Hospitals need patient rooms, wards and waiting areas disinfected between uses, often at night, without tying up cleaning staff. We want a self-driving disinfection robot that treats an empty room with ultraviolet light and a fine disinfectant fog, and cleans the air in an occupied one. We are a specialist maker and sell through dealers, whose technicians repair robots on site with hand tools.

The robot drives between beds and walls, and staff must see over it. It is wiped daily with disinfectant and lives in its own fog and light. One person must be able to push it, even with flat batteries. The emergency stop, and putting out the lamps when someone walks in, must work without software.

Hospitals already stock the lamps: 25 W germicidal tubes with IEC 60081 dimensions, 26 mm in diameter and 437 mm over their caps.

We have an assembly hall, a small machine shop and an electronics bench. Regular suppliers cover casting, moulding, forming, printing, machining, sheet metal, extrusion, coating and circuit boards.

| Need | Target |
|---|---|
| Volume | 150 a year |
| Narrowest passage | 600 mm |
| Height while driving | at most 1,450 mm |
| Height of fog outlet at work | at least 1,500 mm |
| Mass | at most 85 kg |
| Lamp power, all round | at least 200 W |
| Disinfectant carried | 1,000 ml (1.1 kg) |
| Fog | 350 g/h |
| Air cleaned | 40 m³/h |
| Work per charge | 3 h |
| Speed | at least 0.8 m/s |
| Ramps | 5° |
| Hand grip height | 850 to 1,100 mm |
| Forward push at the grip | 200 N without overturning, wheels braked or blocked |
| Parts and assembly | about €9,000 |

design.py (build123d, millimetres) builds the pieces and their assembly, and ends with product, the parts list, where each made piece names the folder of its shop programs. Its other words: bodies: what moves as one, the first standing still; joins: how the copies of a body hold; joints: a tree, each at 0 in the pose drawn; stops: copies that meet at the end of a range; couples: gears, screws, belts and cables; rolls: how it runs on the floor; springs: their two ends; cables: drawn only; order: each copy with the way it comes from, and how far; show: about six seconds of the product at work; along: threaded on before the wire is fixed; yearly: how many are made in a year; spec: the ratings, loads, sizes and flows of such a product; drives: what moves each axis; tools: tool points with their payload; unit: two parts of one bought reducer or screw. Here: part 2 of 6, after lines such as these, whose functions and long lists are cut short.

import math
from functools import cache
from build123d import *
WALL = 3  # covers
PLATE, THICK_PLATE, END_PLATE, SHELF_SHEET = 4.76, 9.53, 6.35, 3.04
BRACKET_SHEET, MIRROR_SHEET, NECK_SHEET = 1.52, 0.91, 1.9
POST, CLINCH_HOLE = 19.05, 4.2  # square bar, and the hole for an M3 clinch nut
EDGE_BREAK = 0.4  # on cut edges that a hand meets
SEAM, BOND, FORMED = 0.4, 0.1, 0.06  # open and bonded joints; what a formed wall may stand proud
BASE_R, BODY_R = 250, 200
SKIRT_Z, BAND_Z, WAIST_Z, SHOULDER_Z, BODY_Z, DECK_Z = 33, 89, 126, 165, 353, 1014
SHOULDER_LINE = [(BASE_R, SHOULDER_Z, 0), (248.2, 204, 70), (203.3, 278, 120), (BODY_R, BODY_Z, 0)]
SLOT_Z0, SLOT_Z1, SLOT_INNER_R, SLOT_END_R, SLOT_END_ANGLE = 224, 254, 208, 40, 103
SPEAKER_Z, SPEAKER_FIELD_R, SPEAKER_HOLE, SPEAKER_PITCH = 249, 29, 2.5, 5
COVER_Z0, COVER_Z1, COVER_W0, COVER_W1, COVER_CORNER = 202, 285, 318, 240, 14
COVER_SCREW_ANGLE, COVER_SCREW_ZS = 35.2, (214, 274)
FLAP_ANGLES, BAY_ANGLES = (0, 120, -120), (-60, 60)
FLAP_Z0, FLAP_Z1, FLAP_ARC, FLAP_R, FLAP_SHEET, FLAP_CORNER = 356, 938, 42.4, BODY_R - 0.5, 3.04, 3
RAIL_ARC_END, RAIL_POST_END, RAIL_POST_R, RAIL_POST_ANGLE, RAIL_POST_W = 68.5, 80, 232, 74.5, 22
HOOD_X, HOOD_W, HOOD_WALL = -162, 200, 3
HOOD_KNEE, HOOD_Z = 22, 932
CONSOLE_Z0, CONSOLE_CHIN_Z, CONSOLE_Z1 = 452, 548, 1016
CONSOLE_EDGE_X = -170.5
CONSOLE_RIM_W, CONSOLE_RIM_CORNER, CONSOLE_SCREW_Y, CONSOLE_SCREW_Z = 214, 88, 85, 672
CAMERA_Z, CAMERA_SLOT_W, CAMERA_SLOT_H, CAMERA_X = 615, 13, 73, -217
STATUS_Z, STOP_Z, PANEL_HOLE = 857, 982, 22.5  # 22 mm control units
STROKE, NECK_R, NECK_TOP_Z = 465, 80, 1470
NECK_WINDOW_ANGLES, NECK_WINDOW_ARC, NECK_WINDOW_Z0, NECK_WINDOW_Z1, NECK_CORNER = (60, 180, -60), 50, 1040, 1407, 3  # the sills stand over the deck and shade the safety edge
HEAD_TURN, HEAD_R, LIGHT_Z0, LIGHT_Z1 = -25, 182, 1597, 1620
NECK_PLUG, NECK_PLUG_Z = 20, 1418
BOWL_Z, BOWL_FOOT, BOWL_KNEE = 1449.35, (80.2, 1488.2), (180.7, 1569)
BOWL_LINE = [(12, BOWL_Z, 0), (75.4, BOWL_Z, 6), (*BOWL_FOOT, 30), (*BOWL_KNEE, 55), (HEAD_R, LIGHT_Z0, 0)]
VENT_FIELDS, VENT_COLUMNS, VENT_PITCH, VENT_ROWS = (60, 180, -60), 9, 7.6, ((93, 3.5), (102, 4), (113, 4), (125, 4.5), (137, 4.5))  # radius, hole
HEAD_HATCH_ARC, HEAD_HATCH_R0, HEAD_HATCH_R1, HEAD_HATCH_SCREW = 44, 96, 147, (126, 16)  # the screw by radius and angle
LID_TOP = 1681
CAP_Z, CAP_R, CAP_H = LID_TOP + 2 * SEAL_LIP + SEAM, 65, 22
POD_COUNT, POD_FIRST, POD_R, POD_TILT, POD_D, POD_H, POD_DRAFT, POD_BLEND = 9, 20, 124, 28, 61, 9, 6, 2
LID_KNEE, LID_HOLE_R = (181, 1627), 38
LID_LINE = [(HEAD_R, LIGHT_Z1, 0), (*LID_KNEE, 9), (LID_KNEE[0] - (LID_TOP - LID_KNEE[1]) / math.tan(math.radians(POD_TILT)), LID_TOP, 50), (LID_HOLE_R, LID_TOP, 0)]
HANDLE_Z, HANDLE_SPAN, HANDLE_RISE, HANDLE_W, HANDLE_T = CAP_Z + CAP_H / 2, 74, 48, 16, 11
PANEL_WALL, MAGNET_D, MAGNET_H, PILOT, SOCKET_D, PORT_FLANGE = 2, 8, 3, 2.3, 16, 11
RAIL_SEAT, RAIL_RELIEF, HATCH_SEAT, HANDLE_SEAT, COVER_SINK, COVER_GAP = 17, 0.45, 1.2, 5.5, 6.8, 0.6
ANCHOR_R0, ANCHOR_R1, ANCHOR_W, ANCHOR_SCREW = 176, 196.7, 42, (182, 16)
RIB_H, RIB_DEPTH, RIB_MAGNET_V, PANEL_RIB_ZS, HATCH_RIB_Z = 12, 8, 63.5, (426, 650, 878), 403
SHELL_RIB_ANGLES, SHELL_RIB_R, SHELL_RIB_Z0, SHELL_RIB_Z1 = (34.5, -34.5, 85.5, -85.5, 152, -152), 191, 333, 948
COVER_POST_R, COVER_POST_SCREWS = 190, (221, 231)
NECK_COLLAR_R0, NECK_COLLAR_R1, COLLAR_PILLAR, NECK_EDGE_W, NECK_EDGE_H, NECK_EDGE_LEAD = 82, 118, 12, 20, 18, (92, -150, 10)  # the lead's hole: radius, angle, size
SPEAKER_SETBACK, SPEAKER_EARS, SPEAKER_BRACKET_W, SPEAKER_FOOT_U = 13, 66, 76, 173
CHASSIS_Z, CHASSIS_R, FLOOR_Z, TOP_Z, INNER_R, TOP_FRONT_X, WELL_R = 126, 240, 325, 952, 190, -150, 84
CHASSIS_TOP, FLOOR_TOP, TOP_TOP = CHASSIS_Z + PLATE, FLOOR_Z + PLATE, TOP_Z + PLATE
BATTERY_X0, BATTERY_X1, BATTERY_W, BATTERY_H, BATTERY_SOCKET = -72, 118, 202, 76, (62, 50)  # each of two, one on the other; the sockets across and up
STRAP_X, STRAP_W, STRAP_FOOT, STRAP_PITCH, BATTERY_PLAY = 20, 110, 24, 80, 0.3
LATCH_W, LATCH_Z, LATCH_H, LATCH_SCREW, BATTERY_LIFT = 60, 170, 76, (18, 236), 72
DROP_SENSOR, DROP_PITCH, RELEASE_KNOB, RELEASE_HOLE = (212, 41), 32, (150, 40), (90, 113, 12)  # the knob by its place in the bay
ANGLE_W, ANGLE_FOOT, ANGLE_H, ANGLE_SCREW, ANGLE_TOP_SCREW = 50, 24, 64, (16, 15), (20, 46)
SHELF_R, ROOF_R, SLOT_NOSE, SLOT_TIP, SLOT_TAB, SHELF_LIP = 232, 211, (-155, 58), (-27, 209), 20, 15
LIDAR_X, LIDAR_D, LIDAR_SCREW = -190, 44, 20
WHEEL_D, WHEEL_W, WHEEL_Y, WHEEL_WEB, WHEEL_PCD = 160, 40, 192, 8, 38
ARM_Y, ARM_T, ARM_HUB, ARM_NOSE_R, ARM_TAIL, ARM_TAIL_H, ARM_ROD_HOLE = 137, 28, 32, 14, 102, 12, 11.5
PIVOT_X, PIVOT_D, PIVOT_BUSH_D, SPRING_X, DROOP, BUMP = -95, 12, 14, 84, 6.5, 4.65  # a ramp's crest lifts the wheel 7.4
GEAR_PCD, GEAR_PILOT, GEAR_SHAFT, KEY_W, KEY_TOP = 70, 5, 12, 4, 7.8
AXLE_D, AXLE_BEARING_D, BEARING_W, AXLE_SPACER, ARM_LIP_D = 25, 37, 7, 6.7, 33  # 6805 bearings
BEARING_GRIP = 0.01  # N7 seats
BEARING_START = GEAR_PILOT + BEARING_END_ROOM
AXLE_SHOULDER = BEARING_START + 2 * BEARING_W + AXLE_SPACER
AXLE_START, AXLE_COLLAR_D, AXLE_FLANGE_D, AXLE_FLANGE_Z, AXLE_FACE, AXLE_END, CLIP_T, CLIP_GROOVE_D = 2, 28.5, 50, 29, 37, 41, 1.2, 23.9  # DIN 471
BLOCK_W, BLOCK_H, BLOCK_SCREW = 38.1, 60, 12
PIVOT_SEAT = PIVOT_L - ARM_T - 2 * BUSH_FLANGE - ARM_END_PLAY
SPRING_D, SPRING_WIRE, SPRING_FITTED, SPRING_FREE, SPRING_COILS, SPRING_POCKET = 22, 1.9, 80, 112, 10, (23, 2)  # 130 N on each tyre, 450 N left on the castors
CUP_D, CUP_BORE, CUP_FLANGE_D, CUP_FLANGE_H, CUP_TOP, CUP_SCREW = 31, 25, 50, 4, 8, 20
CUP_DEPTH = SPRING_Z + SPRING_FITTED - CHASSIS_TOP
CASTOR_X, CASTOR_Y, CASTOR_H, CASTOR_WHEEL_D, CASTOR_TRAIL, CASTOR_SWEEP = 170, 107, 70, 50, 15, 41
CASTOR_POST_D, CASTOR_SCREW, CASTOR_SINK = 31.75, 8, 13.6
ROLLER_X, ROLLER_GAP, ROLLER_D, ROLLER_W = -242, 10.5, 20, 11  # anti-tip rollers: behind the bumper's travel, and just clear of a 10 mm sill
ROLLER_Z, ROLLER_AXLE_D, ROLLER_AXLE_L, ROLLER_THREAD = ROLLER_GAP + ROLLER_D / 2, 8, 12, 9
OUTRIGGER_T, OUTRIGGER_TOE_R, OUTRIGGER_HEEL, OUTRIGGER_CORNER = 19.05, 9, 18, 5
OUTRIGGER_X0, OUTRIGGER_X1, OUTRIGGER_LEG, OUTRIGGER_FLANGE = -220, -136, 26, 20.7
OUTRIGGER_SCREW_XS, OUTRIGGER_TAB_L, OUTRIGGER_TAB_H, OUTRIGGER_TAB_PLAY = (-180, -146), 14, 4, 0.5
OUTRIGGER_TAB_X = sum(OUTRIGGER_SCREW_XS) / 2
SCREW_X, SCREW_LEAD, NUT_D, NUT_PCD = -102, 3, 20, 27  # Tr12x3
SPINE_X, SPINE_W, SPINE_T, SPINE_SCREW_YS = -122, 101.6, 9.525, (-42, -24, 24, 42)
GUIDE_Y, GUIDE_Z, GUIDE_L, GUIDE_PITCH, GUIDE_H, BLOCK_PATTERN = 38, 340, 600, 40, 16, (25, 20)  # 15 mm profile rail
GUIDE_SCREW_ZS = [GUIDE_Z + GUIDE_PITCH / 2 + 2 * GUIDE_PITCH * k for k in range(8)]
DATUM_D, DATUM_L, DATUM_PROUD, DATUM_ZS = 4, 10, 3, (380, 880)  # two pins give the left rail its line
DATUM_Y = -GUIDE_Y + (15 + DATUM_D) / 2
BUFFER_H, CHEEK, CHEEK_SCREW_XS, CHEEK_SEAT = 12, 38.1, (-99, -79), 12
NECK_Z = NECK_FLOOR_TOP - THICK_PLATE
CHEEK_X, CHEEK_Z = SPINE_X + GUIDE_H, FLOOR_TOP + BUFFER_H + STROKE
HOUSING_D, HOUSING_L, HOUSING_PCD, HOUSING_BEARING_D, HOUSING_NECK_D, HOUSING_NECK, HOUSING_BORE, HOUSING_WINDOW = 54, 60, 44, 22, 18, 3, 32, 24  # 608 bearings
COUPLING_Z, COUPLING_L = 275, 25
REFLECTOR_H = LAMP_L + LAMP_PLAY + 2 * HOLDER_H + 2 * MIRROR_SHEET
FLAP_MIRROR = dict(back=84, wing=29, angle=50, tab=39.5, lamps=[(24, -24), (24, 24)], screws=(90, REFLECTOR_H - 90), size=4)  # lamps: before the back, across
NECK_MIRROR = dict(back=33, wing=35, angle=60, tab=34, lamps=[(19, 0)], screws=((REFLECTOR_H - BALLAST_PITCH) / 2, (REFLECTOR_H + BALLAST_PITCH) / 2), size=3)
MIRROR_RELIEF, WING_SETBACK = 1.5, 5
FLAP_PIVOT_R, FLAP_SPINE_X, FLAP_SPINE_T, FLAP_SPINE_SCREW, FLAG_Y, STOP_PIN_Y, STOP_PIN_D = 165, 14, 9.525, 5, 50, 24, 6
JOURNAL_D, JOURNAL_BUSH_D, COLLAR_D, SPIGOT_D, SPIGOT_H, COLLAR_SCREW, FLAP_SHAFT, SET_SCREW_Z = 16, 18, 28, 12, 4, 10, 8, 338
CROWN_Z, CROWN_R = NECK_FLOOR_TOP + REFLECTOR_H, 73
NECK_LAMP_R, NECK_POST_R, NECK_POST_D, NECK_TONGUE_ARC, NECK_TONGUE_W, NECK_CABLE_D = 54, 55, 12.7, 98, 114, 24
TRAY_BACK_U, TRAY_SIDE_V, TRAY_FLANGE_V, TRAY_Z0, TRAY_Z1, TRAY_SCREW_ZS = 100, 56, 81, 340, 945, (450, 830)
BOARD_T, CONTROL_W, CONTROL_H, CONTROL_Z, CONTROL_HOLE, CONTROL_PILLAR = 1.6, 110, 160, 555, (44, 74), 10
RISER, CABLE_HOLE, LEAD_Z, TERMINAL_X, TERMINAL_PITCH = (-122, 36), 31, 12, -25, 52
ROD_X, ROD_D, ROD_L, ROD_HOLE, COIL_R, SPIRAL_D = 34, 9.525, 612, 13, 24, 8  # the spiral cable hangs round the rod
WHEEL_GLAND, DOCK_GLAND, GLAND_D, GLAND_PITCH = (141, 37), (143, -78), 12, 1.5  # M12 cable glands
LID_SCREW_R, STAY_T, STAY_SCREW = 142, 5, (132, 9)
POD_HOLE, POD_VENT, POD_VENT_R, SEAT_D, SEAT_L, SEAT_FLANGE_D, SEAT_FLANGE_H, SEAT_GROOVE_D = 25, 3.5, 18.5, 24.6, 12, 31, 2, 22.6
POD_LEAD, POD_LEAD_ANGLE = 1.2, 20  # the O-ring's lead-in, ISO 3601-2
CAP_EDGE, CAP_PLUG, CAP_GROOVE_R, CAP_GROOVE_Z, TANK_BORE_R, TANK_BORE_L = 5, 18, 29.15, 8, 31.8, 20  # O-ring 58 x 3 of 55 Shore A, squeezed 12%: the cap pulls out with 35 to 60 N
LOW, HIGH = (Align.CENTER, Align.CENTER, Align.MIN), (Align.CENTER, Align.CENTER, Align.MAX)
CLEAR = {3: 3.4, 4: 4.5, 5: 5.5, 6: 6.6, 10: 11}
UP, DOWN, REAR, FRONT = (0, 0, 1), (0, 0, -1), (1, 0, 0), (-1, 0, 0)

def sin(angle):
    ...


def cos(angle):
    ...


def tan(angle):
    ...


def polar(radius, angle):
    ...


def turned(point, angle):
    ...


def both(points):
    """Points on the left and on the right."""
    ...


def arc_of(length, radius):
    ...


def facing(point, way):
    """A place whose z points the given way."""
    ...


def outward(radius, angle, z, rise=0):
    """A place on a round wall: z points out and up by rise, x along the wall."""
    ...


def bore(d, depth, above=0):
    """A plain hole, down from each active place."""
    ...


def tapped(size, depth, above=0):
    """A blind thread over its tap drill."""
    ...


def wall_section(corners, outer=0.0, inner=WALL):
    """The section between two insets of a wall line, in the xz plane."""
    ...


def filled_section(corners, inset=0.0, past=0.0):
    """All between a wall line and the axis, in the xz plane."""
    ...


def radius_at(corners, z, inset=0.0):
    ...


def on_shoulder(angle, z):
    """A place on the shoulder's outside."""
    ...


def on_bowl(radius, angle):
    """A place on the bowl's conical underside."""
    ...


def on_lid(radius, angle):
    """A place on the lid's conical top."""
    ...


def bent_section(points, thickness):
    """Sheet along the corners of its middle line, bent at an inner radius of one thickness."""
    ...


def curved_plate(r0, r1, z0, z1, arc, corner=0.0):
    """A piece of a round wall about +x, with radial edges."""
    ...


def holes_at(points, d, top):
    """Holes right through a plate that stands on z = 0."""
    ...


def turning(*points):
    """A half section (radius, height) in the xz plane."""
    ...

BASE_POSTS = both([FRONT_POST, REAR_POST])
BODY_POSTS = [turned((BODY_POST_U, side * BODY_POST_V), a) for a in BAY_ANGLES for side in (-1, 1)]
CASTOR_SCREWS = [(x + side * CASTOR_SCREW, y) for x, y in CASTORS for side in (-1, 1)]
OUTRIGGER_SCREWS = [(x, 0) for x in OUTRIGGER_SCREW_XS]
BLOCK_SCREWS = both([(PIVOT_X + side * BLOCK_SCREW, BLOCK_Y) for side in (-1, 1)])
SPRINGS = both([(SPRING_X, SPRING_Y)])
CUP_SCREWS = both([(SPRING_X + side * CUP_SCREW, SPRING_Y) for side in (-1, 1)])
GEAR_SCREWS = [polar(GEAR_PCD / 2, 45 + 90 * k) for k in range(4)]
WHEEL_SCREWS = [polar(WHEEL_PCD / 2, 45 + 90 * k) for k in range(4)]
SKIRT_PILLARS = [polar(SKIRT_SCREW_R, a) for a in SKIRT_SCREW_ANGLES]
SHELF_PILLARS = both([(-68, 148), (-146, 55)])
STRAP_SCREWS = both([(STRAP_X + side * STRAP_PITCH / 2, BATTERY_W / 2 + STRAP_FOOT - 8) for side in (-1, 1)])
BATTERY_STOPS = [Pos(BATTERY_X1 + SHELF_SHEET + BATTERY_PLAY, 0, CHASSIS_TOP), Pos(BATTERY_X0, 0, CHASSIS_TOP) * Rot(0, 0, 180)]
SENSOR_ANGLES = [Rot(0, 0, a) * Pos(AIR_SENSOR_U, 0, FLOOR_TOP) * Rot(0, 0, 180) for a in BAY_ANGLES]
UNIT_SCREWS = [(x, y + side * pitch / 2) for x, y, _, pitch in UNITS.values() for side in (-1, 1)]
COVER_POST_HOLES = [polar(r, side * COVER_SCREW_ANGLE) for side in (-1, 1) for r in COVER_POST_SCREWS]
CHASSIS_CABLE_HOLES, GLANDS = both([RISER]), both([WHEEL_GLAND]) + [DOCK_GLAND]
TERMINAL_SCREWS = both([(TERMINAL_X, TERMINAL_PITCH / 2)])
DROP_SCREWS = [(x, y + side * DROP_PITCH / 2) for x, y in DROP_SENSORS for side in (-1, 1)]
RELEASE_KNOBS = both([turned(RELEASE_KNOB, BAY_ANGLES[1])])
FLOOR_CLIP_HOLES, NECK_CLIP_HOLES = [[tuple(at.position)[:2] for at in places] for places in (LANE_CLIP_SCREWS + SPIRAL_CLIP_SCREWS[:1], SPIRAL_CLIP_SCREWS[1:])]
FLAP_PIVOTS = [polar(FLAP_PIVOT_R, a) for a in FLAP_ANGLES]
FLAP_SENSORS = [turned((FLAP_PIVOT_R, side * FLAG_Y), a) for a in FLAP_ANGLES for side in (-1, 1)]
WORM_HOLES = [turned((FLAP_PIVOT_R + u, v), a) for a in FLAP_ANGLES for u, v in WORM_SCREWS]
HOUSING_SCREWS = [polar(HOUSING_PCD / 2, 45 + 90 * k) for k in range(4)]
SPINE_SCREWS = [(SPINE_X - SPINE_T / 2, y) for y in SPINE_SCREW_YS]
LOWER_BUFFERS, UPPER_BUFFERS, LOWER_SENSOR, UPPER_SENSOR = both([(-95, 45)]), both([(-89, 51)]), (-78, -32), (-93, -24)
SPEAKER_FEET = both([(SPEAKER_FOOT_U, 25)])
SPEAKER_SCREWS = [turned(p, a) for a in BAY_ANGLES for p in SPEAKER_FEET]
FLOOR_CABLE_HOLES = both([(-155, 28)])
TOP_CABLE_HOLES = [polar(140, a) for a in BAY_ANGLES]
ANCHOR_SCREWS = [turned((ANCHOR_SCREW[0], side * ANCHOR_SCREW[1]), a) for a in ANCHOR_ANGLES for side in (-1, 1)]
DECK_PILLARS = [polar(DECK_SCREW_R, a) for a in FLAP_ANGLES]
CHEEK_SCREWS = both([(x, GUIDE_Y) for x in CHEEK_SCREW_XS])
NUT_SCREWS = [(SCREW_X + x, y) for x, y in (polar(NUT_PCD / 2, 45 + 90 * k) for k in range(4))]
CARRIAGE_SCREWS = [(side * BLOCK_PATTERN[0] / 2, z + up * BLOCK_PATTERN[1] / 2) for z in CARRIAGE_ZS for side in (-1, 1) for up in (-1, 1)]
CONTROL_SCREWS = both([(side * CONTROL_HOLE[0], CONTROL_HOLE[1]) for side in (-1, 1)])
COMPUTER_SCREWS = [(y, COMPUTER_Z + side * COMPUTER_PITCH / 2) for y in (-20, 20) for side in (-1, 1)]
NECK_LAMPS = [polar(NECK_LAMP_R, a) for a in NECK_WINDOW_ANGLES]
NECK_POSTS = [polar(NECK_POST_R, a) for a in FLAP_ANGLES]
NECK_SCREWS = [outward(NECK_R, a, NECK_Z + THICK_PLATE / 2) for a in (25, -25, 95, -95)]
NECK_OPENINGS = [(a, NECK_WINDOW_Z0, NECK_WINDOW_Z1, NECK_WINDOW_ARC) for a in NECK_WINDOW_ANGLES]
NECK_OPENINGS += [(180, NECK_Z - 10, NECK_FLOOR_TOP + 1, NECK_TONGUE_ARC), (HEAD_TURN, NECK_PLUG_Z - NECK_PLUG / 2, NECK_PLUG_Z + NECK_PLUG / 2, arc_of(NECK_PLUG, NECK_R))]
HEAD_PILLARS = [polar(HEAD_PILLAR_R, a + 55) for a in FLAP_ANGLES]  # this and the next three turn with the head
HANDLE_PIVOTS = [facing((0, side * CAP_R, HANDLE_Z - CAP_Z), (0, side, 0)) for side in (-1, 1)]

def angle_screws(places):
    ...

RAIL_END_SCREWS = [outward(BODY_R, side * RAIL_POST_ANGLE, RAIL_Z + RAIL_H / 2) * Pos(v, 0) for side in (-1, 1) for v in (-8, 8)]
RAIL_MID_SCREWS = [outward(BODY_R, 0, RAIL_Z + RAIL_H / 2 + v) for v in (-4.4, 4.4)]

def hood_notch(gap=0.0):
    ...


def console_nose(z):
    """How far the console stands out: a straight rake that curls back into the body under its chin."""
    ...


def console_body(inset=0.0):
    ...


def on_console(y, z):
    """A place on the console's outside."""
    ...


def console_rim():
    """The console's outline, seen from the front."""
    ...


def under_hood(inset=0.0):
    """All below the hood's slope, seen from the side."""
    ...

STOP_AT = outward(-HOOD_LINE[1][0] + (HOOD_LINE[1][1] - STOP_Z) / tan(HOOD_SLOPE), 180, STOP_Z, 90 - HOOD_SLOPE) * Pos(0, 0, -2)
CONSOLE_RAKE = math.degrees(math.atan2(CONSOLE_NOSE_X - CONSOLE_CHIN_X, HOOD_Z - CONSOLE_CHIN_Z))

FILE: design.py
STATUS_AT = outward(-console_nose(STATUS_Z), 180, STATUS_Z, CONSOLE_RAKE)
CONSOLE_SCREWS = [on_console(side * CONSOLE_SCREW_Y, CONSOLE_SCREW_Z) for side in (-1, 1)]
HOOD_SEAT = STOP_AT * Pos(0, 0, 2 - HOOD_WALL)


def camera_slot(gap=0.0):
    with BuildSketch(Plane.YZ) as slot:
        with Locations((0, CAMERA_Z)):
            SlotOverall(CAMERA_SLOT_H - 2 * gap, CAMERA_SLOT_W - 2 * gap, rotation=90)
    return slot.sketch


@cache
def make_console():
    """The grey front panel; its narrow flange lies on the body."""
    with BuildPart() as console:
        add(console_body())
        with Locations(Rot(0, 0, 180)):
            add(curved_plate(BODY_R - 1, BODY_R + WALL, CONSOLE_Z0 - 20, CONSOLE_Z1 + 10, 80))
        add(console_body(WALL), mode=Mode.SUBTRACT)
        Cylinder(BODY_R, 2 * DECK_Z, align=LOW, mode=Mode.SUBTRACT)
        extrude(Pos(CONSOLE_EDGE_X) * console_rim(), BASE_R, dir=FRONT, mode=Mode.INTERSECT)
        split(bisect_by=Plane(HOOD_SEAT), keep=Keep.BOTTOM)
        extrude(camera_slot(), BASE_R, dir=FRONT, mode=Mode.SUBTRACT)
        with Locations(STATUS_AT):
            bore(PANEL_HOLE, 3 * WALL, 1)
        with Locations(*CONSOLE_SCREWS):
            bore(CLEAR[3], 2 * WALL, 1)
    return console.part


@cache
def make_hood():
    with BuildPart() as hood:
        add(console_body())
        with Locations((-BODY_R, 0, HOOD_Z - 40)):
            Box(BODY_R, 2 * BODY_R, 200, align=LOW, mode=Mode.INTERSECT)
        extrude(under_hood(), BODY_R, both=True, mode=Mode.INTERSECT)
        with BuildPart(mode=Mode.SUBTRACT):
            extrude(under_hood(HOOD_WALL), BODY_R, both=True)
            with Locations(*[(-BODY_R, side * (HOOD_W / 2 + 4), CONSOLE_Z1 + SEAM) for side in (-1, 1)]):  # cheeks over the console's corners
                Box(BODY_R, 20, 40, align=LOW, mode=Mode.SUBTRACT)
        with BuildSketch(Plane.XY.offset(CONSOLE_Z0)):
            Circle(BODY_R + SEAM)
            add(hood_notch(SEAM), mode=Mode.SUBTRACT)
        extrude(amount=DECK_Z, mode=Mode.SUBTRACT)
        with Locations(STOP_AT):  # dish round the stop button
            Cylinder(28, WALL, align=HIGH)
            Cone(24, 27, 3, align=LOW, mode=Mode.SUBTRACT)
            bore(PANEL_HOLE, WALL)
    return hood.part


# ======== neck and head covers
@cache
def make_neck_tube():
    with BuildPart() as tube:
        with BuildSketch(Plane.XY.offset(NECK_Z)):
            Circle(NECK_R)
            Circle(NECK_R - NECK_SHEET, mode=Mode.SUBTRACT)
        extrude(amount=NECK_TOP_Z - NECK_Z)
        for angle, z0, z1, arc in NECK_OPENINGS:
            add(curved_plate(NECK_R - 4, NECK_R + 2, z0, z1, arc, NECK_CORNER), rotation=(0, 0, angle), mode=Mode.SUBTRACT)
        outside = tube.faces().sort_by(SortBy.AREA)[-1]
        chamfer(outside.edges().filter_by_position(Axis.Z, NECK_WINDOW_Z0 - 1, NECK_TOP_Z + 1), EDGE_BREAK)
        with BuildSketch(Plane.XY.offset(NECK_WINDOW_Z0 + 2 * NECK_CORNER)):  # the windows' long inner edges, met when a tube is changed
            for side in (-1, 1):
                with PolarLocations(NECK_R - NECK_SHEET, len(NECK_WINDOW_ANGLES), NECK_WINDOW_ANGLES[0] + side * NECK_WINDOW_ARC / 2):
                    RegularPolygon(EDGE_BREAK, 4)
        extrude(amount=NECK_WINDOW_Z1 - NECK_WINDOW_Z0 - 4 * NECK_CORNER, mode=Mode.SUBTRACT)
        with Locations(*NECK_SCREWS):
            bore(CLEAR[4], 4, 1)
    return tube.part


@cache
def make_neck_plug():
    """The square recess in the neck's wall, under the head."""
    arc, inside = arc_of(NECK_PLUG, NECK_R), NECK_R - NECK_SHEET
    with BuildPart() as plug:
        add(curved_plate(inside - 3, NECK_R - 0.2, -NECK_PLUG / 2 + 0.1, NECK_PLUG / 2 - 0.1, arc - 0.15, 3))
        add(curved_plate(inside - 1.4, NECK_R + 1, -NECK_PLUG / 2 + 1.5, NECK_PLUG / 2 - 1.5, arc - 2.2, 1.6), mode=Mode.SUBTRACT)
    return plug.part


def head_hatch_outline(inset=0.0):
    with BuildSketch() as outline:
        Circle(HEAD_HATCH_R1)
        Circle(HEAD_HATCH_R0, mode=Mode.SUBTRACT)
        Polygon((0, 0), polar(BODY_R, -HEAD_HATCH_ARC / 2), polar(BODY_R, HEAD_HATCH_ARC / 2), align=None, mode=Mode.INTERSECT)
        fillet(outline.vertices().filter_by(lambda v: abs(v.Y) > 1), 7)
        if inset:
            offset(amount=-inset)
    return Pos(0, 0, NECK_TOP_Z) * outline.sketch


HEAD_HATCH_SCREWS = [on_bowl(HEAD_HATCH_SCREW[0], side * HEAD_HATCH_SCREW[1]) for side in (-1, 1)]
PODS = [on_lid(POD_R, POD_FIRST + k * 360 / POD_COUNT) * Pos(0, 0, POD_H) for k in range(POD_COUNT)]
POD_VENTS = [at * Pos(*polar(POD_VENT_R, 60 * k)) for at in PODS for k in range(6)]
LID_SCREWS = [on_lid(LID_SCREW_R, a) for a in FLAP_ANGLES]
BOWL_VENTS = [([on_bowl(radius, a + (i - (VENT_COLUMNS - 1) / 2) * VENT_PITCH) for a in VENT_FIELDS for i in range(VENT_COLUMNS)], d) for radius, d in VENT_ROWS]


@cache
def make_bowl():
    with BuildPart() as bowl:
        revolve(wall_section(BOWL_LINE), Axis.Z)
        extrude(head_hatch_outline(), LIGHT_Z0 - NECK_TOP_Z, dir=UP, mode=Mode.SUBTRACT)
        for places, d in BOWL_VENTS:
            with Locations(*places):
                bore(d, WALL + 1, 2)
        with Locations(*[(*p, BOWL_Z + WALL) for p in HEAD_PILLARS]):
            bore(CLEAR[4], WALL)
    return bowl.part


@cache
def make_hatch_ledge():
    """Bonded inside the bowl."""
    with BuildPart() as ledge:
        revolve(wall_section(BOWL_LINE, WALL, 2 * WALL), Axis.Z)
        extrude(head_hatch_outline(-4), 90, dir=UP, mode=Mode.INTERSECT)
        extrude(head_hatch_outline(4), 90, dir=UP, mode=Mode.SUBTRACT)
        with BuildPart():
            with Locations(*[at * Pos(0, 0, -1) for at in HEAD_HATCH_SCREWS]):
                Cylinder(12, 11, align=HIGH)
            revolve(filled_section(BOWL_LINE, WALL + 0.1), Axis.Z, mode=Mode.INTERSECT)
        with Locations(*HEAD_HATCH_SCREWS):
            bore(PILOT, 13)
    return ledge.part


@cache
def make_head_hatch():
    with BuildPart() as hatch:
        revolve(wall_section(BOWL_LINE), Axis.Z)
        extrude(head_hatch_outline(0.5), 90, dir=UP, mode=Mode.INTERSECT)
        with Locations(*HEAD_HATCH_SCREWS):
            bore(CLEAR[3], 2 * WALL, 1)
            bore(8, HATCH_SEAT, 1)
    return hatch.part


@cache
def make_light_band():
    with BuildPart() as band:
        with BuildSketch(Plane.XY.offset(LIGHT_Z0 + BOND)):
            Circle(HEAD_R)
            Circle(HEAD_R - WALL, mode=Mode.SUBTRACT)
        extrude(amount=LIGHT_Z1 - LIGHT_Z0 - 2 * BOND)
    return band.part


@cache
def lid_body(inset=0.0, past=0.0):
    """The lid as a solid, with its nine pods."""
    first = PODS[0].position
    with BuildPart() as pod:
        with Locations((first.X, first.Y, first.Z - 35)):
            Cone(POD_D / 2 - inset + 35 * tan(POD_DRAFT), POD_D / 2 - inset - 25 * tan(POD_DRAFT), 60, align=LOW)
        split(bisect_by=Plane(PODS[0]).offset(-inset), keep=Keep.BOTTOM)
        fillet(pod.faces().sort_by(Axis.Z)[-1].edges(), WALL + 1.5 - inset)
    with BuildPart() as body:
        revolve(filled_section(LID_LINE[:-1] + [(20, LID_TOP, 0)], inset, past), Axis.Z)
        with PolarLocations(0, POD_COUNT):
            add(pod.part)
        fillet(body.edges(Select.NEW), POD_BLEND + inset)
    return body.part


@cache
def make_lid():
    with BuildPart() as lid:
        add(lid_body())
        add(lid_body(WALL, 1), mode=Mode.SUBTRACT)
        with Locations((0, 0, LID_TOP)):
            bore(2 * LID_HOLE_R, 2 * WALL)
        for places, d in ((PODS, POD_HOLE), (POD_VENTS, POD_VENT), (LID_SCREWS, CLEAR[3])):
            with Locations(*places):
                bore(d, WALL + 1, 1)
        with Locations(*[at * Pos(0, 0, -POD_LEAD) for at in PODS]):  # lead-ins under the cartridges' flanges
            Cone(POD_HOLE / 2, POD_HOLE / 2 + (POD_LEAD + 1) * tan(POD_LEAD_ANGLE), POD_LEAD + 1, align=LOW, mode=Mode.SUBTRACT)
    return lid.part


CAP_PLUG_R = TANK_BORE_R - 0.2


@cache
def make_cap():
    with BuildPart() as cap:
        Cylinder(CAP_R, CAP_H, align=LOW)
        fillet(cap.edges().sort_by(Axis.Z)[-1], CAP_EDGE)
        Cylinder(CAP_PLUG_R, CAP_PLUG, align=HIGH)
        chamfer(cap.edges().sort_by(Axis.Z)[0], 1.5)
        revolve(turning((CAP_GROOVE_R, -CAP_GROOVE_Z), (CAP_R, -CAP_GROOVE_Z), (CAP_R, -CAP_GROOVE_Z - 4), (CAP_GROOVE_R, -CAP_GROOVE_Z - 4)), Axis.Z, mode=Mode.SUBTRACT)
        with Locations((0, 0, CAP_H)):
            bore(4, CAP_H + CAP_PLUG)  # vent
        with Locations(*HANDLE_PIVOTS):
            tapped(4, 12)
    return cap.part


@cache
def make_handle():
    """A bail about the y axis."""
    def arch(grow):
        with BuildSketch(Plane.YZ) as shape:
            RectangleRounded(2 * (HANDLE_SPAN + grow), 2 * (HANDLE_RISE + grow), HANDLE_RISE - 4 + grow)
            split(bisect_by=Plane.XZ, keep=Keep.BOTTOM)
        return shape.sketch
    with BuildPart() as handle:
        extrude(arch(HANDLE_T / 2), HANDLE_W / 2, both=True)
        extrude(arch(-HANDLE_T / 2), HANDLE_W, both=True, mode=Mode.SUBTRACT)
        fillet([e for e in handle.edges() if abs(abs(e.center().X) - HANDLE_W / 2) < 0.01 and e.center().Z > 0.1], 3.5)
        with Locations(*[facing((0, side * HANDLE_SPAN, 0), (0, side, 0)) for side in (-1, 1)]):
            with Locations((0, 0, HANDLE_T / 2 + 0.5)):
                Cylinder(HANDLE_W / 2 + 0.5, HANDLE_SPAN + HANDLE_T / 2 + 0.4 - CAP_R, align=HIGH)
                bore(5.3, 2 * HANDLE_T)
                bore(10.6, HANDLE_SEAT)
    return handle.part


# ======== frame
# Each plate's holes: (points, diameter). A whole number up to 10 is a thread.
CHASSIS_HOLES = [(BASE_POSTS + BLOCK_SCREWS, CLEAR[6]), (COVER_POST_HOLES, CLEAR[4]), (SPRINGS, CUP_BORE), (CHASSIS_CABLE_HOLES, CABLE_HOLE), (both([RELEASE_HOLE[:2]]), RELEASE_HOLE[2]),
                 (SKIRT_PILLARS + SHELF_PILLARS + CUP_SCREWS + UNIT_SCREWS + DROP_SCREWS + STRAP_SCREWS + angle_screws(BATTERY_STOPS), 4), ([(side * x, y) for x, y in OUTRIGGER_SCREWS for side in (-1, 1)], 5)]

FLOOR_HOLES = [(BASE_POSTS + BODY_POSTS, CLEAR[6]), (SPINE_SCREWS + [(ROD_X, 0)], CLEAR[5]), (WORM_HOLES + [(SCREW_X + x, y) for x, y in HOUSING_SCREWS], CLEAR[4]), ([(SCREW_X, 0)], HOUSING_NECK_D - 1),
               (FLOOR_CABLE_HOLES, CABLE_HOLE), (FLAP_PIVOTS, JOURNAL_BUSH_D), (LOWER_BUFFERS + TERMINAL_SCREWS + FLOOR_CLIP_HOLES + SPEAKER_SCREWS + angle_screws(SENSOR_ANGLES), 4),
               ([LOWER_SENSOR], 8.5), (RELEASE_KNOBS, 10)]
TOP_HOLES = [(BODY_POSTS, CLEAR[6]), (SPINE_SCREWS, CLEAR[5]), ([(0, 0)], 2 * WELL_R), (TOP_CABLE_HOLES, CABLE_HOLE), (FLAP_PIVOTS, JOURNAL_BUSH_D), ([(SCREW_X, 0)], HOUSING_BEARING_D - BEARING_GRIP),
             (UPPER_BUFFERS + ANCHOR_SCREWS + DECK_PILLARS, 4), (FLAP_SENSORS + [UPPER_SENSOR], 8.5)]


@cache
def make_chassis():
    with BuildPart() as chassis:
        with BuildSketch() as outline:
            Circle(CHASSIS_R)
            with Locations(*both([(0, WHEEL_Y - WHEEL_W / 2 - 4 + 50)])):  # wheel arches
                RectangleRounded(WHEEL_D - 12, 100, 6, mode=Mode.SUBTRACT)
            with Locations((OUTRIGGER_TAB_X, 0), (-OUTRIGGER_TAB_X, 0)):  # for the outriggers' tabs
                Rectangle(OUTRIGGER_TAB_L + OUTRIGGER_TAB_PLAY, OUTRIGGER_T + OUTRIGGER_TAB_PLAY, mode=Mode.SUBTRACT)
        extrude(amount=PLATE)
        for points, d in CHASSIS_HOLES:
            holes_at(points, d, PLATE)
        holes_at(GLANDS, GLAND_D, PLATE)
        with Locations(*[(x, y, PLATE) for x, y in CASTOR_SCREWS]):
            CounterSinkHole(CLEAR[6] / 2, CASTOR_SINK / 2, PLATE, 90)
    return chassis.part


@cache
def make_floor_plate():
    with BuildPart() as plate:
        Cylinder(INNER_R, PLATE, align=LOW)
        for points, d in FLOOR_HOLES:
            holes_at(points, d, PLATE)
    return plate.part


@cache
def make_top_plate():
    with BuildPart() as plate:
        with BuildSketch():
            Circle(INNER_R)
            with Locations((TOP_FRONT_X, 0)):
                Rectangle(INNER_R, 2 * INNER_R, align=(Align.MAX, Align.CENTER), mode=Mode.SUBTRACT)
            with PolarLocations(FLAP_PIVOT_R, len(FLAP_ANGLES)):  # the flaps' stop pins run in these
                SlotArc(Edge.make_circle(STOP_PIN_Y, start_angle=90, end_angle=270), STOP_PIN_D + 1, mode=Mode.SUBTRACT)
        extrude(amount=PLATE)
        for points, d in TOP_HOLES:
            holes_at(points, d, PLATE)
    return plate.part


def bar_ends(points, length):
    """Places on both ends of a bar that stands on z = 0."""
    return [facing((x, y, z), way) for z, way in ((0, DOWN), (length, UP)) for x, y in points]


BASE_POST_L, BODY_POST_L, FLAP_SPINE_L = FLOOR_Z - CHASSIS_TOP, TOP_Z - FLOOR_TOP, FLAP_Z1 - FLAP_Z0 - 2 * END_PLATE
POST_SIDE_HOLES = [facing((POST / 2, 0, z - FLOOR_TOP), REAR) for z in TRAY_SCREW_ZS]


@cache
def make_base_post():
    with BuildPart() as post:
        Box(POST, POST, BASE_POST_L, align=LOW)
        with Locations(*bar_ends([(0, 0)], BASE_POST_L)):
            tapped(6, 14)
    return post.part


@cache
def make_body_post():
    with BuildPart() as post:
        Box(POST, POST, BODY_POST_L, align=LOW)
        with Locations(*bar_ends([(0, 0)], BODY_POST_L)):
            tapped(6, 14)
        with Locations(*POST_SIDE_HOLES):
            tapped(4, 10)
    return post.part


HALF = BRACKET_SHEET / 2
STRAP_LINE = [(side * y, z) for side, order in ((-1, 1), (1, -1)) for y, z in
              [(BATTERY_W / 2 + STRAP_FOOT, HALF), (BATTERY_W / 2 + BATTERY_PLAY + HALF, HALF), (BATTERY_W / 2 + BATTERY_PLAY + HALF, 2 * BATTERY_H + BATTERY_PLAY + HALF)][::order]]
ANGLE_LINE = [(ANGLE_FOOT, HALF), (HALF, HALF), (HALF, ANGLE_H)]
ANGLE_TOP_HOLES = [facing((BRACKET_SHEET, side * ANGLE_TOP_SCREW[0], ANGLE_TOP_SCREW[1]), REAR) for side in (-1, 1)]


@cache
def make_battery_strap():
    """A tunnel in which the two batteries lie; it stays on when they are changed."""
    with BuildPart() as strap:
        extrude(Plane.YZ * bent_section(STRAP_LINE, BRACKET_SHEET), STRAP_W / 2, both=True)
        holes_at([(x - STRAP_X, y) for x, y in STRAP_SCREWS], CLEAR[4], BRACKET_SHEET)
    return strap.part


LATCH_HOLES = [(side * LATCH_SCREW[0], LATCH_SCREW[1] - LATCH_Z) for side in (-1, 1)]


@cache
def make_battery_latch():
    """Screwed to the upper battery, it hangs between the lower one and the rear stop, and so locks both."""
    with BuildPart() as latch:
        with BuildSketch() as outline:
            Rectangle(LATCH_W, LATCH_H, align=(Align.CENTER, Align.MIN))
            fillet(outline.vertices(), 6)
        extrude(amount=SHELF_SHEET)
        holes_at(LATCH_HOLES, CLEAR[5], SHELF_SHEET)
    return latch.part


@cache
def make_angle():
    """Stops the battery, and carries the air sensors."""
    with BuildPart() as angle:
        extrude(Plane.XZ * bent_section(ANGLE_LINE, BRACKET_SHEET), ANGLE_W / 2, both=True)
        holes_at(both([ANGLE_SCREW]), CLEAR[4], BRACKET_SHEET)
        with Locations(*ANGLE_TOP_HOLES):
            bore(CLEAR[3], BRACKET_SHEET)
    return angle.part


SLOT_WING = Vector(SLOT_TIP) - Vector(SLOT_NOSE)
SLOT_LINE = [(SLOT_TIP[0], -SLOT_TIP[1]), (SLOT_NOSE[0], -SLOT_NOSE[1]), SLOT_NOSE, SLOT_TIP]
SLOT_TABS = [Pos(x, y) * Rot(0, 0, math.copysign(math.degrees(math.atan2(SLOT_WING.Y, SLOT_WING.X)), y))
             for f in (0.25, 0.75) for x, y in both([tuple(Vector(SLOT_NOSE) + SLOT_WING * f)[:2]])]
SLOT_H, SLOT_SHEET = SLOT_Z1 - SLOT_Z0, 2.66
LIDAR_SCREWS = both([(LIDAR_X + side * LIDAR_SCREW, LIDAR_SCREW) for side in (-1, 1)])


def slot_plate(radius):
    """Floor or roof of the lidar's slot: a crescent that reaches behind the wall."""
    with BuildSketch() as outline:
        Circle(radius)
        behind = [(SLOT_NOSE[0] + SHELF_LIP + 2, SLOT_NOSE[1] - 8), (SLOT_TIP[0] + SHELF_LIP, SLOT_TIP[1] - 7), (SLOT_TIP[0] + SHELF_LIP, BASE_R), (BASE_R, BASE_R)]
        Polygon(*[(x, -y) for x, y in behind], *behind[::-1], align=None, mode=Mode.SUBTRACT)
        with Locations(*SLOT_TABS):
            Rectangle(SLOT_TAB + 0.4, 3.1, mode=Mode.SUBTRACT)
        with Locations(*SHELF_PILLARS):
            Circle(CLEAR[4] / 2, mode=Mode.SUBTRACT)
    return outline.sketch


@cache
def make_lidar_shelf():
    with BuildPart() as shelf:
        extrude(slot_plate(SHELF_R), SHELF_SHEET, dir=UP)
        chamfer([e for face in shelf.faces().filter_by(Plane.XY) for e in face.outer_wire().edges()], EDGE_BREAK)
        holes_at([(LIDAR_X, 0)], LIDAR_D + 1, SHELF_SHEET)
        holes_at(LIDAR_SCREWS, CLEAR[3], SHELF_SHEET)
    return shelf.part


@cache
def make_slot_roof():
    with BuildPart() as roof:
        extrude(slot_plate(ROOF_R), SHELF_SHEET, dir=UP)
    return roof.part


@cache
def make_slot_wall():
    with BuildPart() as wall:
        extrude(bent_section(SLOT_LINE, SLOT_SHEET), SLOT_H, dir=UP)
        with Locations(*[at * Pos(0, 0, -SHELF_SHEET) for at in SLOT_TABS]):
            Box(SLOT_TAB, SLOT_SHEET, SLOT_H + 2 * SHELF_SHEET, align=LOW)
    return wall.part


COVER_POST_HOLE_PLACES = [on_shoulder(0, z) * Pos(0, 0, -WALL - 0.1) for z in COVER_SCREW_ZS]
COVER_POST_FEET = [facing((r, 0, CHASSIS_TOP), DOWN) for r in COVER_POST_SCREWS]


def cover_post_outline():
    with BuildSketch(Plane.XZ) as outline:
        add(Plane.XZ.to_local_coords(filled_section(SHOULDER_LINE, WALL + 0.1, 50)))
        Polygon((COVER_POST_R, CHASSIS_TOP), (CHASSIS_R - 4, CHASSIS_TOP), (CHASSIS_R - 4, COVER_Z0 - 4), (BASE_R, COVER_Z0 + 10), (BASE_R, COVER_Z1 - 3), (COVER_POST_R, COVER_Z1 - 3), align=None, mode=Mode.INTERSECT)
    return outline.sketch


@cache
def make_cover_post():
    with BuildPart() as post:
        extrude(cover_post_outline(), THICK_PLATE / 2, both=True)
        with Locations(*COVER_POST_HOLE_PLACES):
            tapped(3, 9, 1)
        with Locations(*COVER_POST_FEET):
            tapped(4, 10)
    return post.part


SPEAKER_SEAT = on_shoulder(0, SPEAKER_Z) * Pos(0, 0, -SPEAKER_SETBACK)
SPEAKER_LINE = [(p.X, p.Z) for p in ((SPEAKER_SEAT * Pos(0, y, -HALF)).position for y in (-33, 48))]
SPEAKER_LINE += [(SPEAKER_LINE[1][0], FLOOR_Z - HALF), (SPEAKER_FOOT_U - 9, FLOOR_Z - HALF)]
SPEAKER_NUTS = [SPEAKER_SEAT * Pos(side * SPEAKER_EARS / 2, 0) for side in (-1, 1)]
SPEAKER_HOLES = [([SPEAKER_SEAT], 52), ([Pos(x, y, FLOOR_Z) for x, y in SPEAKER_FEET], CLEAR[4]), (SPEAKER_NUTS, CLINCH_HOLE)]


@cache
def make_speaker_bracket():
    with BuildPart() as bracket:
        extrude(Plane.XZ * bent_section(SPEAKER_LINE, BRACKET_SHEET), SPEAKER_BRACKET_W / 2, both=True)
        for places, d in SPEAKER_HOLES:
            with Locations(*places):
                bore(d, BRACKET_SHEET)
    return bracket.part


def anchor_outline():
    with BuildSketch() as outline:
        Circle(ANCHOR_R1)
        with Locations((ANCHOR_R0, 0)):
            Rectangle(ANCHOR_W, ANCHOR_W, align=(Align.MIN, Align.CENTER), mode=Mode.INTERSECT)
        fillet(outline.vertices(), 1)
    return outline.sketch


ANCHOR_H = 24
END_ANCHOR_HOLES = [Rot(0, 0, -RAIL_POST_ANGLE) * at * Pos(0, 0, ANCHOR_R1 - BODY_R) for at in RAIL_END_SCREWS[2:]]
MID_ANCHOR_HOLES = [at * Pos(0, 0, ANCHOR_R1 - BODY_R) for at in RAIL_MID_SCREWS]
ANCHOR_FEET = [Pos(ANCHOR_SCREW[0], side * ANCHOR_SCREW[1], TOP_TOP + ANCHOR_H) for side in (-1, 1)]


@cache
def make_rail_anchor():
    """One piece serves at the rail's ends (M5) and its middle (M3)."""
    with BuildPart() as anchor:
        extrude(Pos(0, 0, TOP_TOP) * anchor_outline(), ANCHOR_H, dir=UP)
        with Locations(*ANCHOR_FEET):
            bore(CLEAR[4], ANCHOR_H)
        with Locations(*END_ANCHOR_HOLES):
            tapped(5, 12)
        with Locations(*MID_ANCHOR_HOLES):
            tapped(3, 12)
    return anchor.part


@cache
def make_neck_collar():
    """Closes the deck round the neck to less than a finger, and carries the neck's safety edge."""
    with BuildPart() as ring:
        Cylinder(NECK_COLLAR_R1, SHELF_SHEET, align=LOW)
        holes_at([(0, 0)], 2 * NECK_COLLAR_R0, SHELF_SHEET)
        holes_at(DECK_PILLARS, CLEAR[4], SHELF_SHEET)
        holes_at([polar(*NECK_EDGE_LEAD[:2])], NECK_EDGE_LEAD[2], SHELF_SHEET)
    return ring.part


CAMERA_BACK_X = CAMERA_X + 22
CAMERA_SCREWS = [facing((CAMERA_BACK_X + 4, 0, CAMERA_Z + side * 22.5), REAR) for side in (-1, 1)]  # M3, 45 apart


@cache
def make_camera_bracket():
    """Its two legs are bonded inside the console."""
    with BuildPart() as bracket:
        with Locations((CAMERA_BACK_X + 4, 0, CAMERA_Z)):
            Box(40, 56, 24, align=(Align.MAX, Align.CENTER, Align.CENTER))
            with Locations((-4, 0, 0)):
                Box(40, 34, 24, align=(Align.MAX, Align.CENTER, Align.CENTER), mode=Mode.SUBTRACT)
            Box(4, 24, 60, align=(Align.MAX, Align.CENTER, Align.CENTER))
        add(console_body(WALL + BOND), mode=Mode.INTERSECT)
        with Locations(*CAMERA_SCREWS):
            bore(CLEAR[3], 4)
    return bracket.part


@cache
def make_console_bridge():
    """Bonded across the shell's front opening, it takes the console's two screws."""
    with BuildPart() as bridge:
        with Locations((0, 0, CONSOLE_SCREW_Z - 7)):
            Cylinder(BODY_R + 5, 16, align=LOW)
            with Locations(*both([(-BODY_R, CONSOLE_SCREW_Y - 5)])):
                Box(50, 24, 16, align=LOW)
        with Locations((-BODY_R, 0, CONSOLE_SCREW_Z)):
            Box(70, 2 * CONSOLE_SCREW_Y + 14, 30, mode=Mode.INTERSECT)
        Cylinder(BODY_R + BOND, DECK_Z, align=LOW, mode=Mode.SUBTRACT)
        add(console_body(WALL + 0.15), mode=Mode.INTERSECT)
        with Locations(*CONSOLE_SCREWS):
            bore(PILOT, 15)
    return bridge.part


def shell_rib_outline():
    with BuildSketch(Plane.XZ) as outline:
        inside, foot = BODY_R - WALL - BOND, radius_at(SHOULDER_LINE, SHELL_RIB_Z0, WALL + BOND)
        Polygon((SHELL_RIB_R, SHELL_RIB_Z0), (foot, SHELL_RIB_Z0), (inside, BODY_Z), (inside, SHELL_RIB_Z1), (SHELL_RIB_R, SHELL_RIB_Z1), align=None)
    return outline.sketch


@cache
def make_shell_rib():
    """Bonded behind each strip between the shell's windows, and over its joint with the shoulder."""
    with BuildPart() as rib:
        extrude(shell_rib_outline(), RIB_H / 2, both=True)
    return rib.part


# ======== wheel modules. Their z is the axle, pointing outward from the arm's inner face.
def arm_outline():
    with BuildSketch() as outline:
        Polygon(*[(x, side * y) for side, order in ((-1, 1), (1, -1)) for x, y in
                  [(PIVOT_X - ARM_NOSE_R, ARM_NOSE_R), (PIVOT_X + 15, ARM_NOSE_R), (-ARM_HUB, ARM_HUB), (ARM_HUB, ARM_HUB), (SPRING_X - 22, ARM_TAIL_H), (ARM_TAIL, ARM_TAIL_H)][::order]], align=None)
        fillet(outline.vertices(), 8)
    return outline.sketch


ARM_SEAT_D = AXLE_BEARING_D - BEARING_GRIP
ARM_SPRING_SEATS = [facing((SPRING_X, side * ARM_TAIL_H, ARM_T / 2), (0, side, 0)) for side in (-1, 1)]


@cache
def make_swing_arm():
    """The same on both sides: turned over, it serves the other wheel."""
    with BuildPart() as arm:
        extrude(arm_outline(), ARM_T, dir=UP)
        revolve(turning((0, 0), (ARM_SEAT_D / 2 + 0.5, 0), (ARM_SEAT_D / 2, 0.5), (ARM_SEAT_D / 2, AXLE_SHOULDER), (ARM_LIP_D / 2, AXLE_SHOULDER), (ARM_LIP_D / 2, ARM_T), (0, ARM_T)), Axis.Z, mode=Mode.SUBTRACT)
        holes_at([(PIVOT_X, 0)], PIVOT_BUSH_D, ARM_T)
        with Locations(*[facing(p, DOWN) for p in GEAR_SCREWS]):
            tapped(5, 12)
        with Locations(*ARM_SPRING_SEATS):
            bore(*SPRING_POCKET)
            bore(ARM_ROD_HOLE, 2 * ARM_TAIL_H)
    return arm.part


AXLE_SEAT_D, AXLE_SPIGOT_D, AXLE_BORE, CLIP_GROOVE_W = AXLE_D + 0.01, AXLE_D - 0.1, GEAR_SHAFT + 0.02, 1.5
SPACER_BORE = AXLE_D + 0.2
AXLE_SET_HOLE = facing((AXLE_FLANGE_D / 2, 0, (AXLE_FLANGE_Z + AXLE_FACE) / 2), REAR)


@cache
def make_axle():
    groove = BEARING_START - CLIP_GROOVE_W
    with BuildPart() as axle:
        revolve(turning((AXLE_BORE / 2, AXLE_START), (AXLE_D / 2 - 0.5, AXLE_START), (AXLE_SEAT_D / 2, AXLE_START + 0.5), (AXLE_SEAT_D / 2, groove), (CLIP_GROOVE_D / 2, groove), (CLIP_GROOVE_D / 2, BEARING_START),
                        (AXLE_SEAT_D / 2, BEARING_START), (AXLE_SEAT_D / 2, AXLE_SHOULDER), (AXLE_COLLAR_D / 2, AXLE_SHOULDER), (AXLE_COLLAR_D / 2, AXLE_FLANGE_Z), (AXLE_FLANGE_D / 2, AXLE_FLANGE_Z),
                        (AXLE_FLANGE_D / 2, AXLE_FACE), (AXLE_SPIGOT_D / 2, AXLE_FACE), (AXLE_SPIGOT_D / 2, AXLE_END - 0.5), (AXLE_SPIGOT_D / 2 - 0.5, AXLE_END), (AXLE_BORE / 2, AXLE_END)), Axis.Z)
        Box(KEY_TOP, KEY_W, AXLE_END, align=(Align.MIN, Align.CENTER, Align.MIN), mode=Mode.SUBTRACT)  # DIN 6885 keyway
        with Locations(*[(x, y, AXLE_FACE) for x, y in WHEEL_SCREWS]):
            bore(5, AXLE_FACE - AXLE_FLANGE_Z)
        with Locations(AXLE_SET_HOLE):
            bore(4, AXLE_FLANGE_D / 2)
    return axle.part


@cache
def make_axle_spacer():
    with BuildPart() as spacer:
        Cylinder(AXLE_COLLAR_D / 2, AXLE_SPACER, align=LOW)
        holes_at([(0, 0)], SPACER_BORE, AXLE_SPACER)
    return spacer.part


BLOCK_PIVOT = facing((0, BLOCK_W / 2, WHEEL_D / 2 - CHASSIS_Z + BLOCK_H), (0, 1, 0))


@cache
def make_pivot_block():
    """The pivot screw's shoulder sits in a bored seat, so that its thread carries no bending."""
    with BuildPart() as block:
        Box(BLOCK_W, BLOCK_W, BLOCK_H, align=LOW)
        with Locations((-BLOCK_SCREW, 0, BLOCK_H), (BLOCK_SCREW, 0, BLOCK_H)):
            tapped(6, 14)
        with Locations(BLOCK_PIVOT):
            bore(10, BLOCK_W)
            CounterSinkHole(PIVOT_D / 2, PIVOT_D / 2 + 0.5, PIVOT_SEAT, 90)
    return block.part


@cache
def make_spring_cup():
    with BuildPart() as cup:
        Cylinder(CUP_FLANGE_D / 2, CUP_FLANGE_H, align=LOW)
        Cylinder(CUP_D / 2, CUP_DEPTH + CUP_TOP, align=LOW)
        chamfer(cup.edges().sort_by(Axis.Z)[-1], 1)
        holes_at([(0, 0)], CUP_BORE, CUP_DEPTH)
        holes_at([(0, 0)], CLEAR[6], CUP_DEPTH + CUP_TOP)
        holes_at([(-CUP_SCREW, 0), (CUP_SCREW, 0)], CLEAR[4], CUP_FLANGE_H)
    return cup.part


@cache
def make_spring():
    with BuildPart() as spring:
        Cylinder(SPRING_D / 2, SPRING_FITTED, align=LOW)
        holes_at([(0, 0)], SPRING_D - 2 * SPRING_WIRE, SPRING_FITTED)
    return spring.part


CASTOR_POST_L = CHASSIS_Z - CASTOR_H
CASTOR_POST_HOLES = [([facing((0, 0, 0), DOWN)], 10, 19), ([Pos(side * CASTOR_SCREW, 0, CASTOR_POST_L) for side in (-1, 1)], 6, 14)]  # thread, depth


@cache
def make_castor_post():
    with BuildPart() as post:
        Cylinder(CASTOR_POST_D / 2, CASTOR_POST_L, align=LOW)
        for places, size, depth in CASTOR_POST_HOLES:
            with Locations(*places):
                tapped(size, depth)
    return post.part


OUTRIGGER_HOLES = [facing((x, y, CHASSIS_Z - OUTRIGGER_FLANGE), DOWN) for x, y in OUTRIGGER_SCREWS]
ROLLER_AXLES = [facing((ROLLER_X, side * OUTRIGGER_T / 2, ROLLER_Z), (0, side, 0)) for side in (-1, 1)]


def outrigger_outline():
    """A flange under the chassis, a leg through the skirt's opening and a toe under its lip."""
    sole, instep, back, under = ROLLER_Z - OUTRIGGER_TOE_R, ROLLER_Z + OUTRIGGER_TOE_R, OUTRIGGER_X0 + OUTRIGGER_LEG, CHASSIS_Z - OUTRIGGER_FLANGE
    with BuildSketch(Plane.XZ) as outline:
        Polygon((ROLLER_X, sole), (back - OUTRIGGER_HEEL, sole), (back, sole + OUTRIGGER_HEEL), (back, under), (OUTRIGGER_X1, under), (OUTRIGGER_X1, CHASSIS_Z),
                (OUTRIGGER_X0, CHASSIS_Z), (OUTRIGGER_X0, instep), (ROLLER_X, instep), align=None)
        fillet(outline.vertices().sort_by(Axis.X)[2:], OUTRIGGER_CORNER)
        with Locations((ROLLER_X, ROLLER_Z)):
            Circle(OUTRIGGER_TOE_R)
        with Locations((OUTRIGGER_TAB_X, CHASSIS_Z)):
            Rectangle(OUTRIGGER_TAB_L, OUTRIGGER_TAB_H, align=(Align.CENTER, Align.MIN))
        chamfer(outline.vertices().sort_by(Axis.Y)[-2:], 1)
    return outline.sketch


@cache
def make_outrigger():
    """One in front, one at the rear: pushed or pulled against braked wheels or blocked castors, the robot rocks onto two rollers and rolls on."""
    with BuildPart() as outrigger:
        extrude(outrigger_outline(), OUTRIGGER_T / 2, both=True)
        with Locations(*OUTRIGGER_HOLES):
            bore(CLEAR[5], OUTRIGGER_FLANGE)
        with Locations(ROLLER_AXLES[0]):
            bore(6, OUTRIGGER_T)
    return outrigger.part


# ======== lift
SPINE_ENDS = bar_ends([(0, y) for y in SPINE_SCREW_YS], BODY_POST_L)
SPINE_HOLES = [([(side * GUIDE_Y, z) for side in (-1, 1) for z in GUIDE_SCREW_ZS] + [(y, CONTROL_Z + z) for y, z in CONTROL_SCREWS], 3), (COMPUTER_SCREWS, 4)]


def on_spine(points):
    return [facing((SPINE_T / 2, y, z - FLOOR_TOP), REAR) for y, z in points]


DATUM_HOLES, DATUM_HOLE = on_spine([(DATUM_Y, z) for z in DATUM_ZS]), DATUM_D - 0.02


@cache
def make_lift_spine():
    with BuildPart() as spine:
        Box(SPINE_T, SPINE_W, BODY_POST_L, align=LOW)
        with Locations(*SPINE_ENDS):
            tapped(5, 13)
        for points, size in SPINE_HOLES:
            with Locations(*on_spine(points)):
                bore(size, SPINE_T)
        with Locations(*DATUM_HOLES):
            bore(DATUM_HOLE, SPINE_T)
    return spine.part


@cache
def make_cable_rod():
    with BuildPart() as rod:
        Cylinder(ROD_D / 2, ROD_L, align=LOW)
        with Locations(facing((0, 0, 0), DOWN)):
            tapped(5, 13)
    return rod.part


CHEEK_L, CHEEK_COUNTERBORE = NECK_Z - CHEEK_Z, (6.5, CHEEK - CHEEK_SEAT - 0.5)
CHEEK_HOLES = [facing((CHEEK / 2, y, z - CHEEK_Z), REAR) for y, z in CARRIAGE_SCREWS]
CHEEK_TOP_HOLES = [Pos(x - CHEEK_X - CHEEK / 2, 0, CHEEK_L) for x in CHEEK_SCREW_XS]


@cache
def make_carriage_cheek():
    """Its top is faced square, to one length with its mate: the neck stands on it."""
    with BuildPart() as cheek:
        Box(CHEEK, CHEEK, CHEEK_L, align=LOW)
        with Locations(*CHEEK_HOLES):
            bore(CLEAR[3], CHEEK)
            bore(*CHEEK_COUNTERBORE)
        with Locations(*CHEEK_TOP_HOLES):
            tapped(5, 13)
    return cheek.part


HOUSING_ENDS = bar_ends(HOUSING_SCREWS, HOUSING_L)

HOUSING_PORT = facing((0, HOUSING_D / 2, COUPLING_Z + COUPLING_L / 2 - FLOOR_Z + HOUSING_L), (0, 1, 0))


@cache
def make_screw_housing():
    seat = HOUSING_L - 2 * BEARING_W
    with BuildPart() as housing:
        Cylinder(HOUSING_D / 2, HOUSING_L, align=LOW)
        revolve(turning((0, 0), (HOUSING_BORE / 2 + 0.5, 0), (HOUSING_BORE / 2, 0.5), (HOUSING_BORE / 2, seat - HOUSING_NECK), (HOUSING_NECK_D / 2, seat - HOUSING_NECK), (HOUSING_NECK_D / 2, seat), (HOUSING_BEARING_D / 2, seat),
                        (HOUSING_BEARING_D / 2, HOUSING_L - 0.5), (HOUSING_BEARING_D / 2 + 0.5, HOUSING_L), (0, HOUSING_L)), Axis.Z, mode=Mode.SUBTRACT)
        with Locations(*HOUSING_ENDS):
            tapped(4, 10)
        with Locations(HOUSING_PORT):  # reaches the coupling's screws
            bore(HOUSING_WINDOW, HOUSING_D / 2)
    return housing.part


NECK_FLOOR_HOLES = [(CHEEK_SCREWS, CLEAR[5]), (NECK_POSTS, CLEAR[6]), (NECK_LAMPS, CLEAR[3]), ([(0, 0)], NECK_CABLE_D), ([(SCREW_X, 0)], NUT_D + 0.4), (NUT_SCREWS, CLEAR[3]),
                    (TERMINAL_SCREWS + NECK_CLIP_HOLES, 4), ([(ROD_X, 0)], ROD_HOLE)]
CROWN_HOLES = [(NECK_POSTS, CLEAR[6]), (NECK_LAMPS, CLEAR[3]), ([(0, 0)], NECK_CABLE_D), ([turned(p, HEAD_TURN) for p in HEAD_PILLARS], 4)]
NECK_FLOOR_R = NECK_R - NECK_SHEET - 0.15
NECK_FLOOR_EDGE_HOLES = [Pos(0, 0, -NECK_Z) * at * Pos(0, 0, NECK_FLOOR_R - NECK_R) for at in NECK_SCREWS]


def neck_floor_outline():
    with BuildSketch() as outline:
        Circle(NECK_FLOOR_R)
        with Locations((CHEEK_X - 1, 0)):
            RectangleRounded(70, NECK_TONGUE_W, 4, align=(Align.MIN, Align.CENTER))
        with Locations((SCREW_X, 0)):
            Circle(18)
    return outline.sketch


@cache
def make_neck_floor():
    with BuildPart() as floor:
        extrude(neck_floor_outline(), THICK_PLATE, dir=UP)
        for points, d in NECK_FLOOR_HOLES:
            holes_at(points, d, THICK_PLATE)
        with Locations(*NECK_FLOOR_EDGE_HOLES):
            tapped(4, 9)
    return floor.part


@cache
def make_neck_crown():
    with BuildPart() as crown:
        Cylinder(CROWN_R, THICK_PLATE, align=LOW)
        for points, d in CROWN_HOLES:
            holes_at(points, d, THICK_PLATE)
    return crown.part


@cache
def make_neck_post():
    with BuildPart() as post:
        Cylinder(NECK_POST_D / 2, REFLECTOR_H, align=LOW)
        with Locations(*bar_ends([(0, 0)], REFLECTOR_H)):
            tapped(6, 14)
    return post.part


# ======== lamp carriers. A flap's x points outward from its pivot when it is shut.
def reflector(back, wing, angle, tab, lamps, screws, size):
    """A trough that opens toward -x from its back at x = 0, with a tab for the lamp holders at each end."""
    t, corner = MIRROR_SHEET, back / 2 + 1.5 * MIRROR_SHEET * tan(angle / 2)
    reach = wing + corner - back / 2
    tip = (t / 2 - reach * sin(angle), corner + reach * cos(angle))
    with BuildPart() as trough:
        extrude(Pos(0, 0, WING_SETBACK) * bent_section([(tip[0], -tip[1]), (t / 2, -corner), (t / 2, corner), tip], t), REFLECTOR_H - 2 * WING_SETBACK, dir=UP)
        ends = [(-tab, t / 2), (t / 2, t / 2), (t / 2, REFLECTOR_H - t / 2), (-tab, REFLECTOR_H - t / 2)]
        extrude(Plane.XZ * bent_section(ends, t), back / 2 - MIRROR_RELIEF, both=True)
        holes_at([(-x, y) for x, y in lamps], CLEAR[3], REFLECTOR_H)
        with Locations(*[facing((t, 0, z), REAR) for z in screws]):
            bore(CLEAR[size], t)
        with Locations(*[facing((t, y, z), REAR) for _, y in lamps for z in (LEAD_Z, REFLECTOR_H - LEAD_Z)]):
            bore(CLEAR[4], t)  # for the lamps' leads
    return trough.part


@cache
def make_flap_reflector():
    return reflector(**FLAP_MIRROR)


@cache
def make_neck_reflector():
    return reflector(**NECK_MIRROR)
